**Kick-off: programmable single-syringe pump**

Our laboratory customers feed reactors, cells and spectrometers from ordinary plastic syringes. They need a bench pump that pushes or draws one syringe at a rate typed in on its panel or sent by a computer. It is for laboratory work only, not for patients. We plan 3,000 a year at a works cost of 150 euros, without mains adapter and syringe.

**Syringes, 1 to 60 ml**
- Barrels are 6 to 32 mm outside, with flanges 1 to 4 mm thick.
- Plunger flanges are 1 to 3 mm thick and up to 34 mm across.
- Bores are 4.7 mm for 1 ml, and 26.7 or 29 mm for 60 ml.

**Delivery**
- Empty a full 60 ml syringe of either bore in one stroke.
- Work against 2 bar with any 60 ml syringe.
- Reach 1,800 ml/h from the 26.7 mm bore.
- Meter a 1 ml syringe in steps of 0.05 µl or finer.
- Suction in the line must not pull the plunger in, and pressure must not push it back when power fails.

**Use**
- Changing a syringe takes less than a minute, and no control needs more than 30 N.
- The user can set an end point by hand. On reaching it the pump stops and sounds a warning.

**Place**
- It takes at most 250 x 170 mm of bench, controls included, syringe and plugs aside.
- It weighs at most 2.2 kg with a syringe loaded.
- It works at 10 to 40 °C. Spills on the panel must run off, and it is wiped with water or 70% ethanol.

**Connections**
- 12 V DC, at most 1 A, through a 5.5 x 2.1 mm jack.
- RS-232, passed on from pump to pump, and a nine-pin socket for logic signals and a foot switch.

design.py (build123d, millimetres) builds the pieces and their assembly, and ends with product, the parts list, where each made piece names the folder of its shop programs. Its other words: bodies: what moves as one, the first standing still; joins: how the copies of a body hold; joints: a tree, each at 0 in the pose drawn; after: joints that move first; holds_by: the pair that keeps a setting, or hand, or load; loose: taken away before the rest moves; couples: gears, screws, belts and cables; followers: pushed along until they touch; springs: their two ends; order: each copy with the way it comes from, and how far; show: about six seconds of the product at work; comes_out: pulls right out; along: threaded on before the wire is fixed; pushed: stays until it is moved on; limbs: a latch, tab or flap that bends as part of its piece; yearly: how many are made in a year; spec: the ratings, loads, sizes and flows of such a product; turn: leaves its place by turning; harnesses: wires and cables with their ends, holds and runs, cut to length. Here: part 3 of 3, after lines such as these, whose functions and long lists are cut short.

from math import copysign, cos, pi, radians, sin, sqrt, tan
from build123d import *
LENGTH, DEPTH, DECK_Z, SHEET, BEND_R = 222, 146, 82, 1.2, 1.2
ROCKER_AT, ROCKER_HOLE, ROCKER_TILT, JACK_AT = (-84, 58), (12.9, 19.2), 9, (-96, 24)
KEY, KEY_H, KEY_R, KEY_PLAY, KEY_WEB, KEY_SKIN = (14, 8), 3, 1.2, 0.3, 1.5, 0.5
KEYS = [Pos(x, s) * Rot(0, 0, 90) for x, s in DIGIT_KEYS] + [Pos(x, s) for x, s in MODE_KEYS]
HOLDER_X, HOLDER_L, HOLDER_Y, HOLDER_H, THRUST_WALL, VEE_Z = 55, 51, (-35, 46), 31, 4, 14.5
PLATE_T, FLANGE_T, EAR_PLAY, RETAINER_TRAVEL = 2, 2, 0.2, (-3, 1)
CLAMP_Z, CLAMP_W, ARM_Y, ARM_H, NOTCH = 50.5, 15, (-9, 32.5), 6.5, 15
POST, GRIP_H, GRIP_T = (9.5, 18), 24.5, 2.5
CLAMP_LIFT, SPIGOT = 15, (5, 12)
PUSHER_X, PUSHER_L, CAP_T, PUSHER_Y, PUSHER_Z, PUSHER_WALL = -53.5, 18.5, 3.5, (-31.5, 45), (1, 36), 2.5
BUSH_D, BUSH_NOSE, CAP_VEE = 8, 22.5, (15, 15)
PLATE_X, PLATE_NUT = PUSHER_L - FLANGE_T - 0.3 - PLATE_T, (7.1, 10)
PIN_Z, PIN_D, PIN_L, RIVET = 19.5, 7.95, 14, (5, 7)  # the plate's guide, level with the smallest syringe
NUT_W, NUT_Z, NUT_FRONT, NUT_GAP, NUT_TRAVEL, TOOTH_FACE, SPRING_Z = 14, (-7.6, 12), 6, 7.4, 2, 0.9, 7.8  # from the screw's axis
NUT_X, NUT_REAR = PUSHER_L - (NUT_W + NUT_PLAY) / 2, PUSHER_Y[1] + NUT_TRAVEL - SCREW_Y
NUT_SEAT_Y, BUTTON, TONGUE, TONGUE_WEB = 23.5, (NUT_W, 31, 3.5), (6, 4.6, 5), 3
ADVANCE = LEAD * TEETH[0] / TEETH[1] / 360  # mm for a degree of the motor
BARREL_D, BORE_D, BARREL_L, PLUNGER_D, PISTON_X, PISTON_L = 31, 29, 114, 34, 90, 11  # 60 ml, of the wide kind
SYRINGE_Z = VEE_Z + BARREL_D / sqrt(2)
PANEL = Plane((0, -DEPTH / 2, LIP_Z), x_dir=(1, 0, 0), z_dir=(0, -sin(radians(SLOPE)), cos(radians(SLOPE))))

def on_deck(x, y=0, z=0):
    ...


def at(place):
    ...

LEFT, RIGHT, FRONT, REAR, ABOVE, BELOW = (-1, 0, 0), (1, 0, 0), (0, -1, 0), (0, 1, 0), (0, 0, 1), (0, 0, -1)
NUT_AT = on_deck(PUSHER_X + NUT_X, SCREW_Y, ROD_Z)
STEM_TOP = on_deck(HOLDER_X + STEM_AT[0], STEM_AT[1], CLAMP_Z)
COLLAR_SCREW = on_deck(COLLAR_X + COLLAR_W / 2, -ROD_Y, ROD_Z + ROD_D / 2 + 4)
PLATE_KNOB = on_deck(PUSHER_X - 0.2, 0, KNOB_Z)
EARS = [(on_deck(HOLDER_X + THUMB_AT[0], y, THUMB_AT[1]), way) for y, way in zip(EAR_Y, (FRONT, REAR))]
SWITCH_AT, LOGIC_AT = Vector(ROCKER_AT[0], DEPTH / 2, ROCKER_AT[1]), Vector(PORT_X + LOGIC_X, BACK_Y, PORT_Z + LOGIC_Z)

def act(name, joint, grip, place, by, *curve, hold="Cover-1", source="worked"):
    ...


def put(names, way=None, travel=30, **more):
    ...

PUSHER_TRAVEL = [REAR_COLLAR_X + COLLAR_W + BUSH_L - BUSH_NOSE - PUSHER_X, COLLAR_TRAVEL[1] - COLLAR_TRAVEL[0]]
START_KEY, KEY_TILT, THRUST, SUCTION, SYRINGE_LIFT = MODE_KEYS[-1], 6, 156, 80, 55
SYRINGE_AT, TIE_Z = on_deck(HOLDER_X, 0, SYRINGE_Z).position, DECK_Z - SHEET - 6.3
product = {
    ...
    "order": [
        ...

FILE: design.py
        put(["Syringe barrel-1", "Syringe plunger-1", "Syringe piston-1"], ABOVE, SYRINGE_LIFT),  # the clamp is first lifted and turned aside
    ],
    "show": [{"light": True, "seconds": 1}, {"move": {"motor": round(36 / ADVANCE)}, "seconds": 3, "steady": True}, {"move": {"motor": round(-28 / ADVANCE)}, "seconds": 3, "steady": True}],
    "spec": {
        "size": [None, None, DECK_Z + CLAMP_Z + GRIP_H], "grams": 1630, "volts": 12, "watts": 9, "range_c": [10, 40],
        "mates": [["Syringe barrel-1", "luer male lock"]], "wetted": ["Syringe barrel-1", "Syringe piston-1"], "meets": ["water", "ethanol"],
        "flows": [{"of": "water", "bar": 2.4, "in": at(SYRINGE_AT + (BARREL_L - 5, 0, 0)), "out": at(SYRINGE_AT + (BARREL_L + 14, 0, 0)), "bore": 1.8}],
        "work": [{"drive": "motor", "by": "motor", "out": "pusher", "travel": 108, "newtons": THRUST, "rated": 220}],  # the motor's pull-out torque at the driver's 0.63 A
        "loads": [*[{"on": "Siphon plate-1", "newtons": THRUST, "way": list(LEFT), "at": at(on_deck(PUSHER_X + PLATE_X + PLATE_T, 0, z))} for z in (SYRINGE_Z, PIN_Z)],
                  {"on": "Pusher cap-1", "newtons": SUCTION, "way": list(RIGHT), "at": at(on_deck(PUSHER_X + PUSHER_L, 0, CAP_VEE[0]))},
                  {"on": "Holder-1", "newtons": THRUST, "way": list(RIGHT), "at": at(on_deck(HOLDER_X, BARREL_D / 2 + 4, HOLDER_H - 2))}],
        "acts": [
            act("switch on", "power", "Rocker-1", SWITCH_AT + (0, 4.8, 7), ["Rocker spring-1", ["Rocker plunger-1", "Contact blade-1"]],
                (0, 4.1), (5, 3.8), (10, 0), (12, -1.5), (2 * ROCKER_TILT, -2.2)),
            act("key press", f"key {len(KEYS)}", "Keypad-1", PANEL.from_local_coords((*START_KEY, KEY_H)), ["Keypad-1", f"Key dome-{len(KEYS)}"], (0, 0), (1.2, 0.3), (4.9, 3.7), (5, 2.9), (KEY_TILT, 4.2)),
            act("loosen the retainer's knobs", "front knob", "Knob-2", EARS[0][0].position + (0, -8, 0), [["Retainer screw-1", "Retainer-1"]], (0, 200), (30, 10), (360, 5)),
            act("slide the retainer open", "retainer", "Retainer-1", on_deck(HOLDER_X - FLANGE_T - PLATE_T, -25, HOLDER_H - 2), [["Retainer-1", "Holder-1"]], (0, 0.5), (RETAINER_TRAVEL[0], 0.5)),
            act("press the nut button", "release", "Nut button-1", NUT_AT.position + (0, NUT_REAR + BUTTON[2], 8), ["Nut spring-1"], (0, 15), (NUT_TRAVEL, 18), hold="Pusher-1"),
            act("slide the pusher", "pusher", "Pusher-1", on_deck(PUSHER_X + PUSHER_L / 2, PUSHER_Y[0], 28), [["Guide bush-1", "Guide rod-1"], ["Guide bush-2", "Guide rod-2"]],
                (0, 0.8), (-2, 0.5), (PUSHER_TRAVEL[0], 0.5)),  # with the button held in
            act("lift the spring clamp", "clamp.slide", "Clamp-1", STEM_TOP * Pos(0, 0, GRIP_H - GRIP_T), ["Clamp spring-1"], (0, 19.5), (CLAMP_LIFT, 26)),
            act("turn the clamp aside", "clamp.turn", "Clamp-1", STEM_TOP * Pos(0, 0, GRIP_H - GRIP_T), ["friction of the spring's ends on their seats"], (0, 27), (-5, 21), (-90, 21)),
            act("lift the syringe out", "syringe", "Syringe barrel-1", SYRINGE_AT + (80, 0, 0), ["its weight"], (0, 0.4), (SYRINGE_LIFT, 0.4)),
            act("close the anti-siphon plate", "plate knob", "Knob-1", PLATE_KNOB.position + (-6, 0, 0), [["Plate screw-1", "Plate nut-1"], "thread friction as the plunger's flange is pinched"],
                (0, 5), (135, 5), (180, 150)),
            act("loosen the stop collar with a key", "collar screw", "Collar screw-1", COLLAR_SCREW, [["Collar screw-1", "Guide rod-1"]], (0, 2000), (20, 10), (180, 5), hold="Stop collar-1"),
            {"act": "luer lock", "mate": "luer female lock", "from": 0, "to": 270, "grip": "Syringe barrel-1", "at": at(SYRINGE_AT + (BARREL_L + 10, 0, 0)), "hold": "Syringe barrel-1",
             "by": ["the taper"], "curve": [[0, 5], [200, 20], [270, 100]], "source": "ISO 80369-7"},
        ],
    },
}
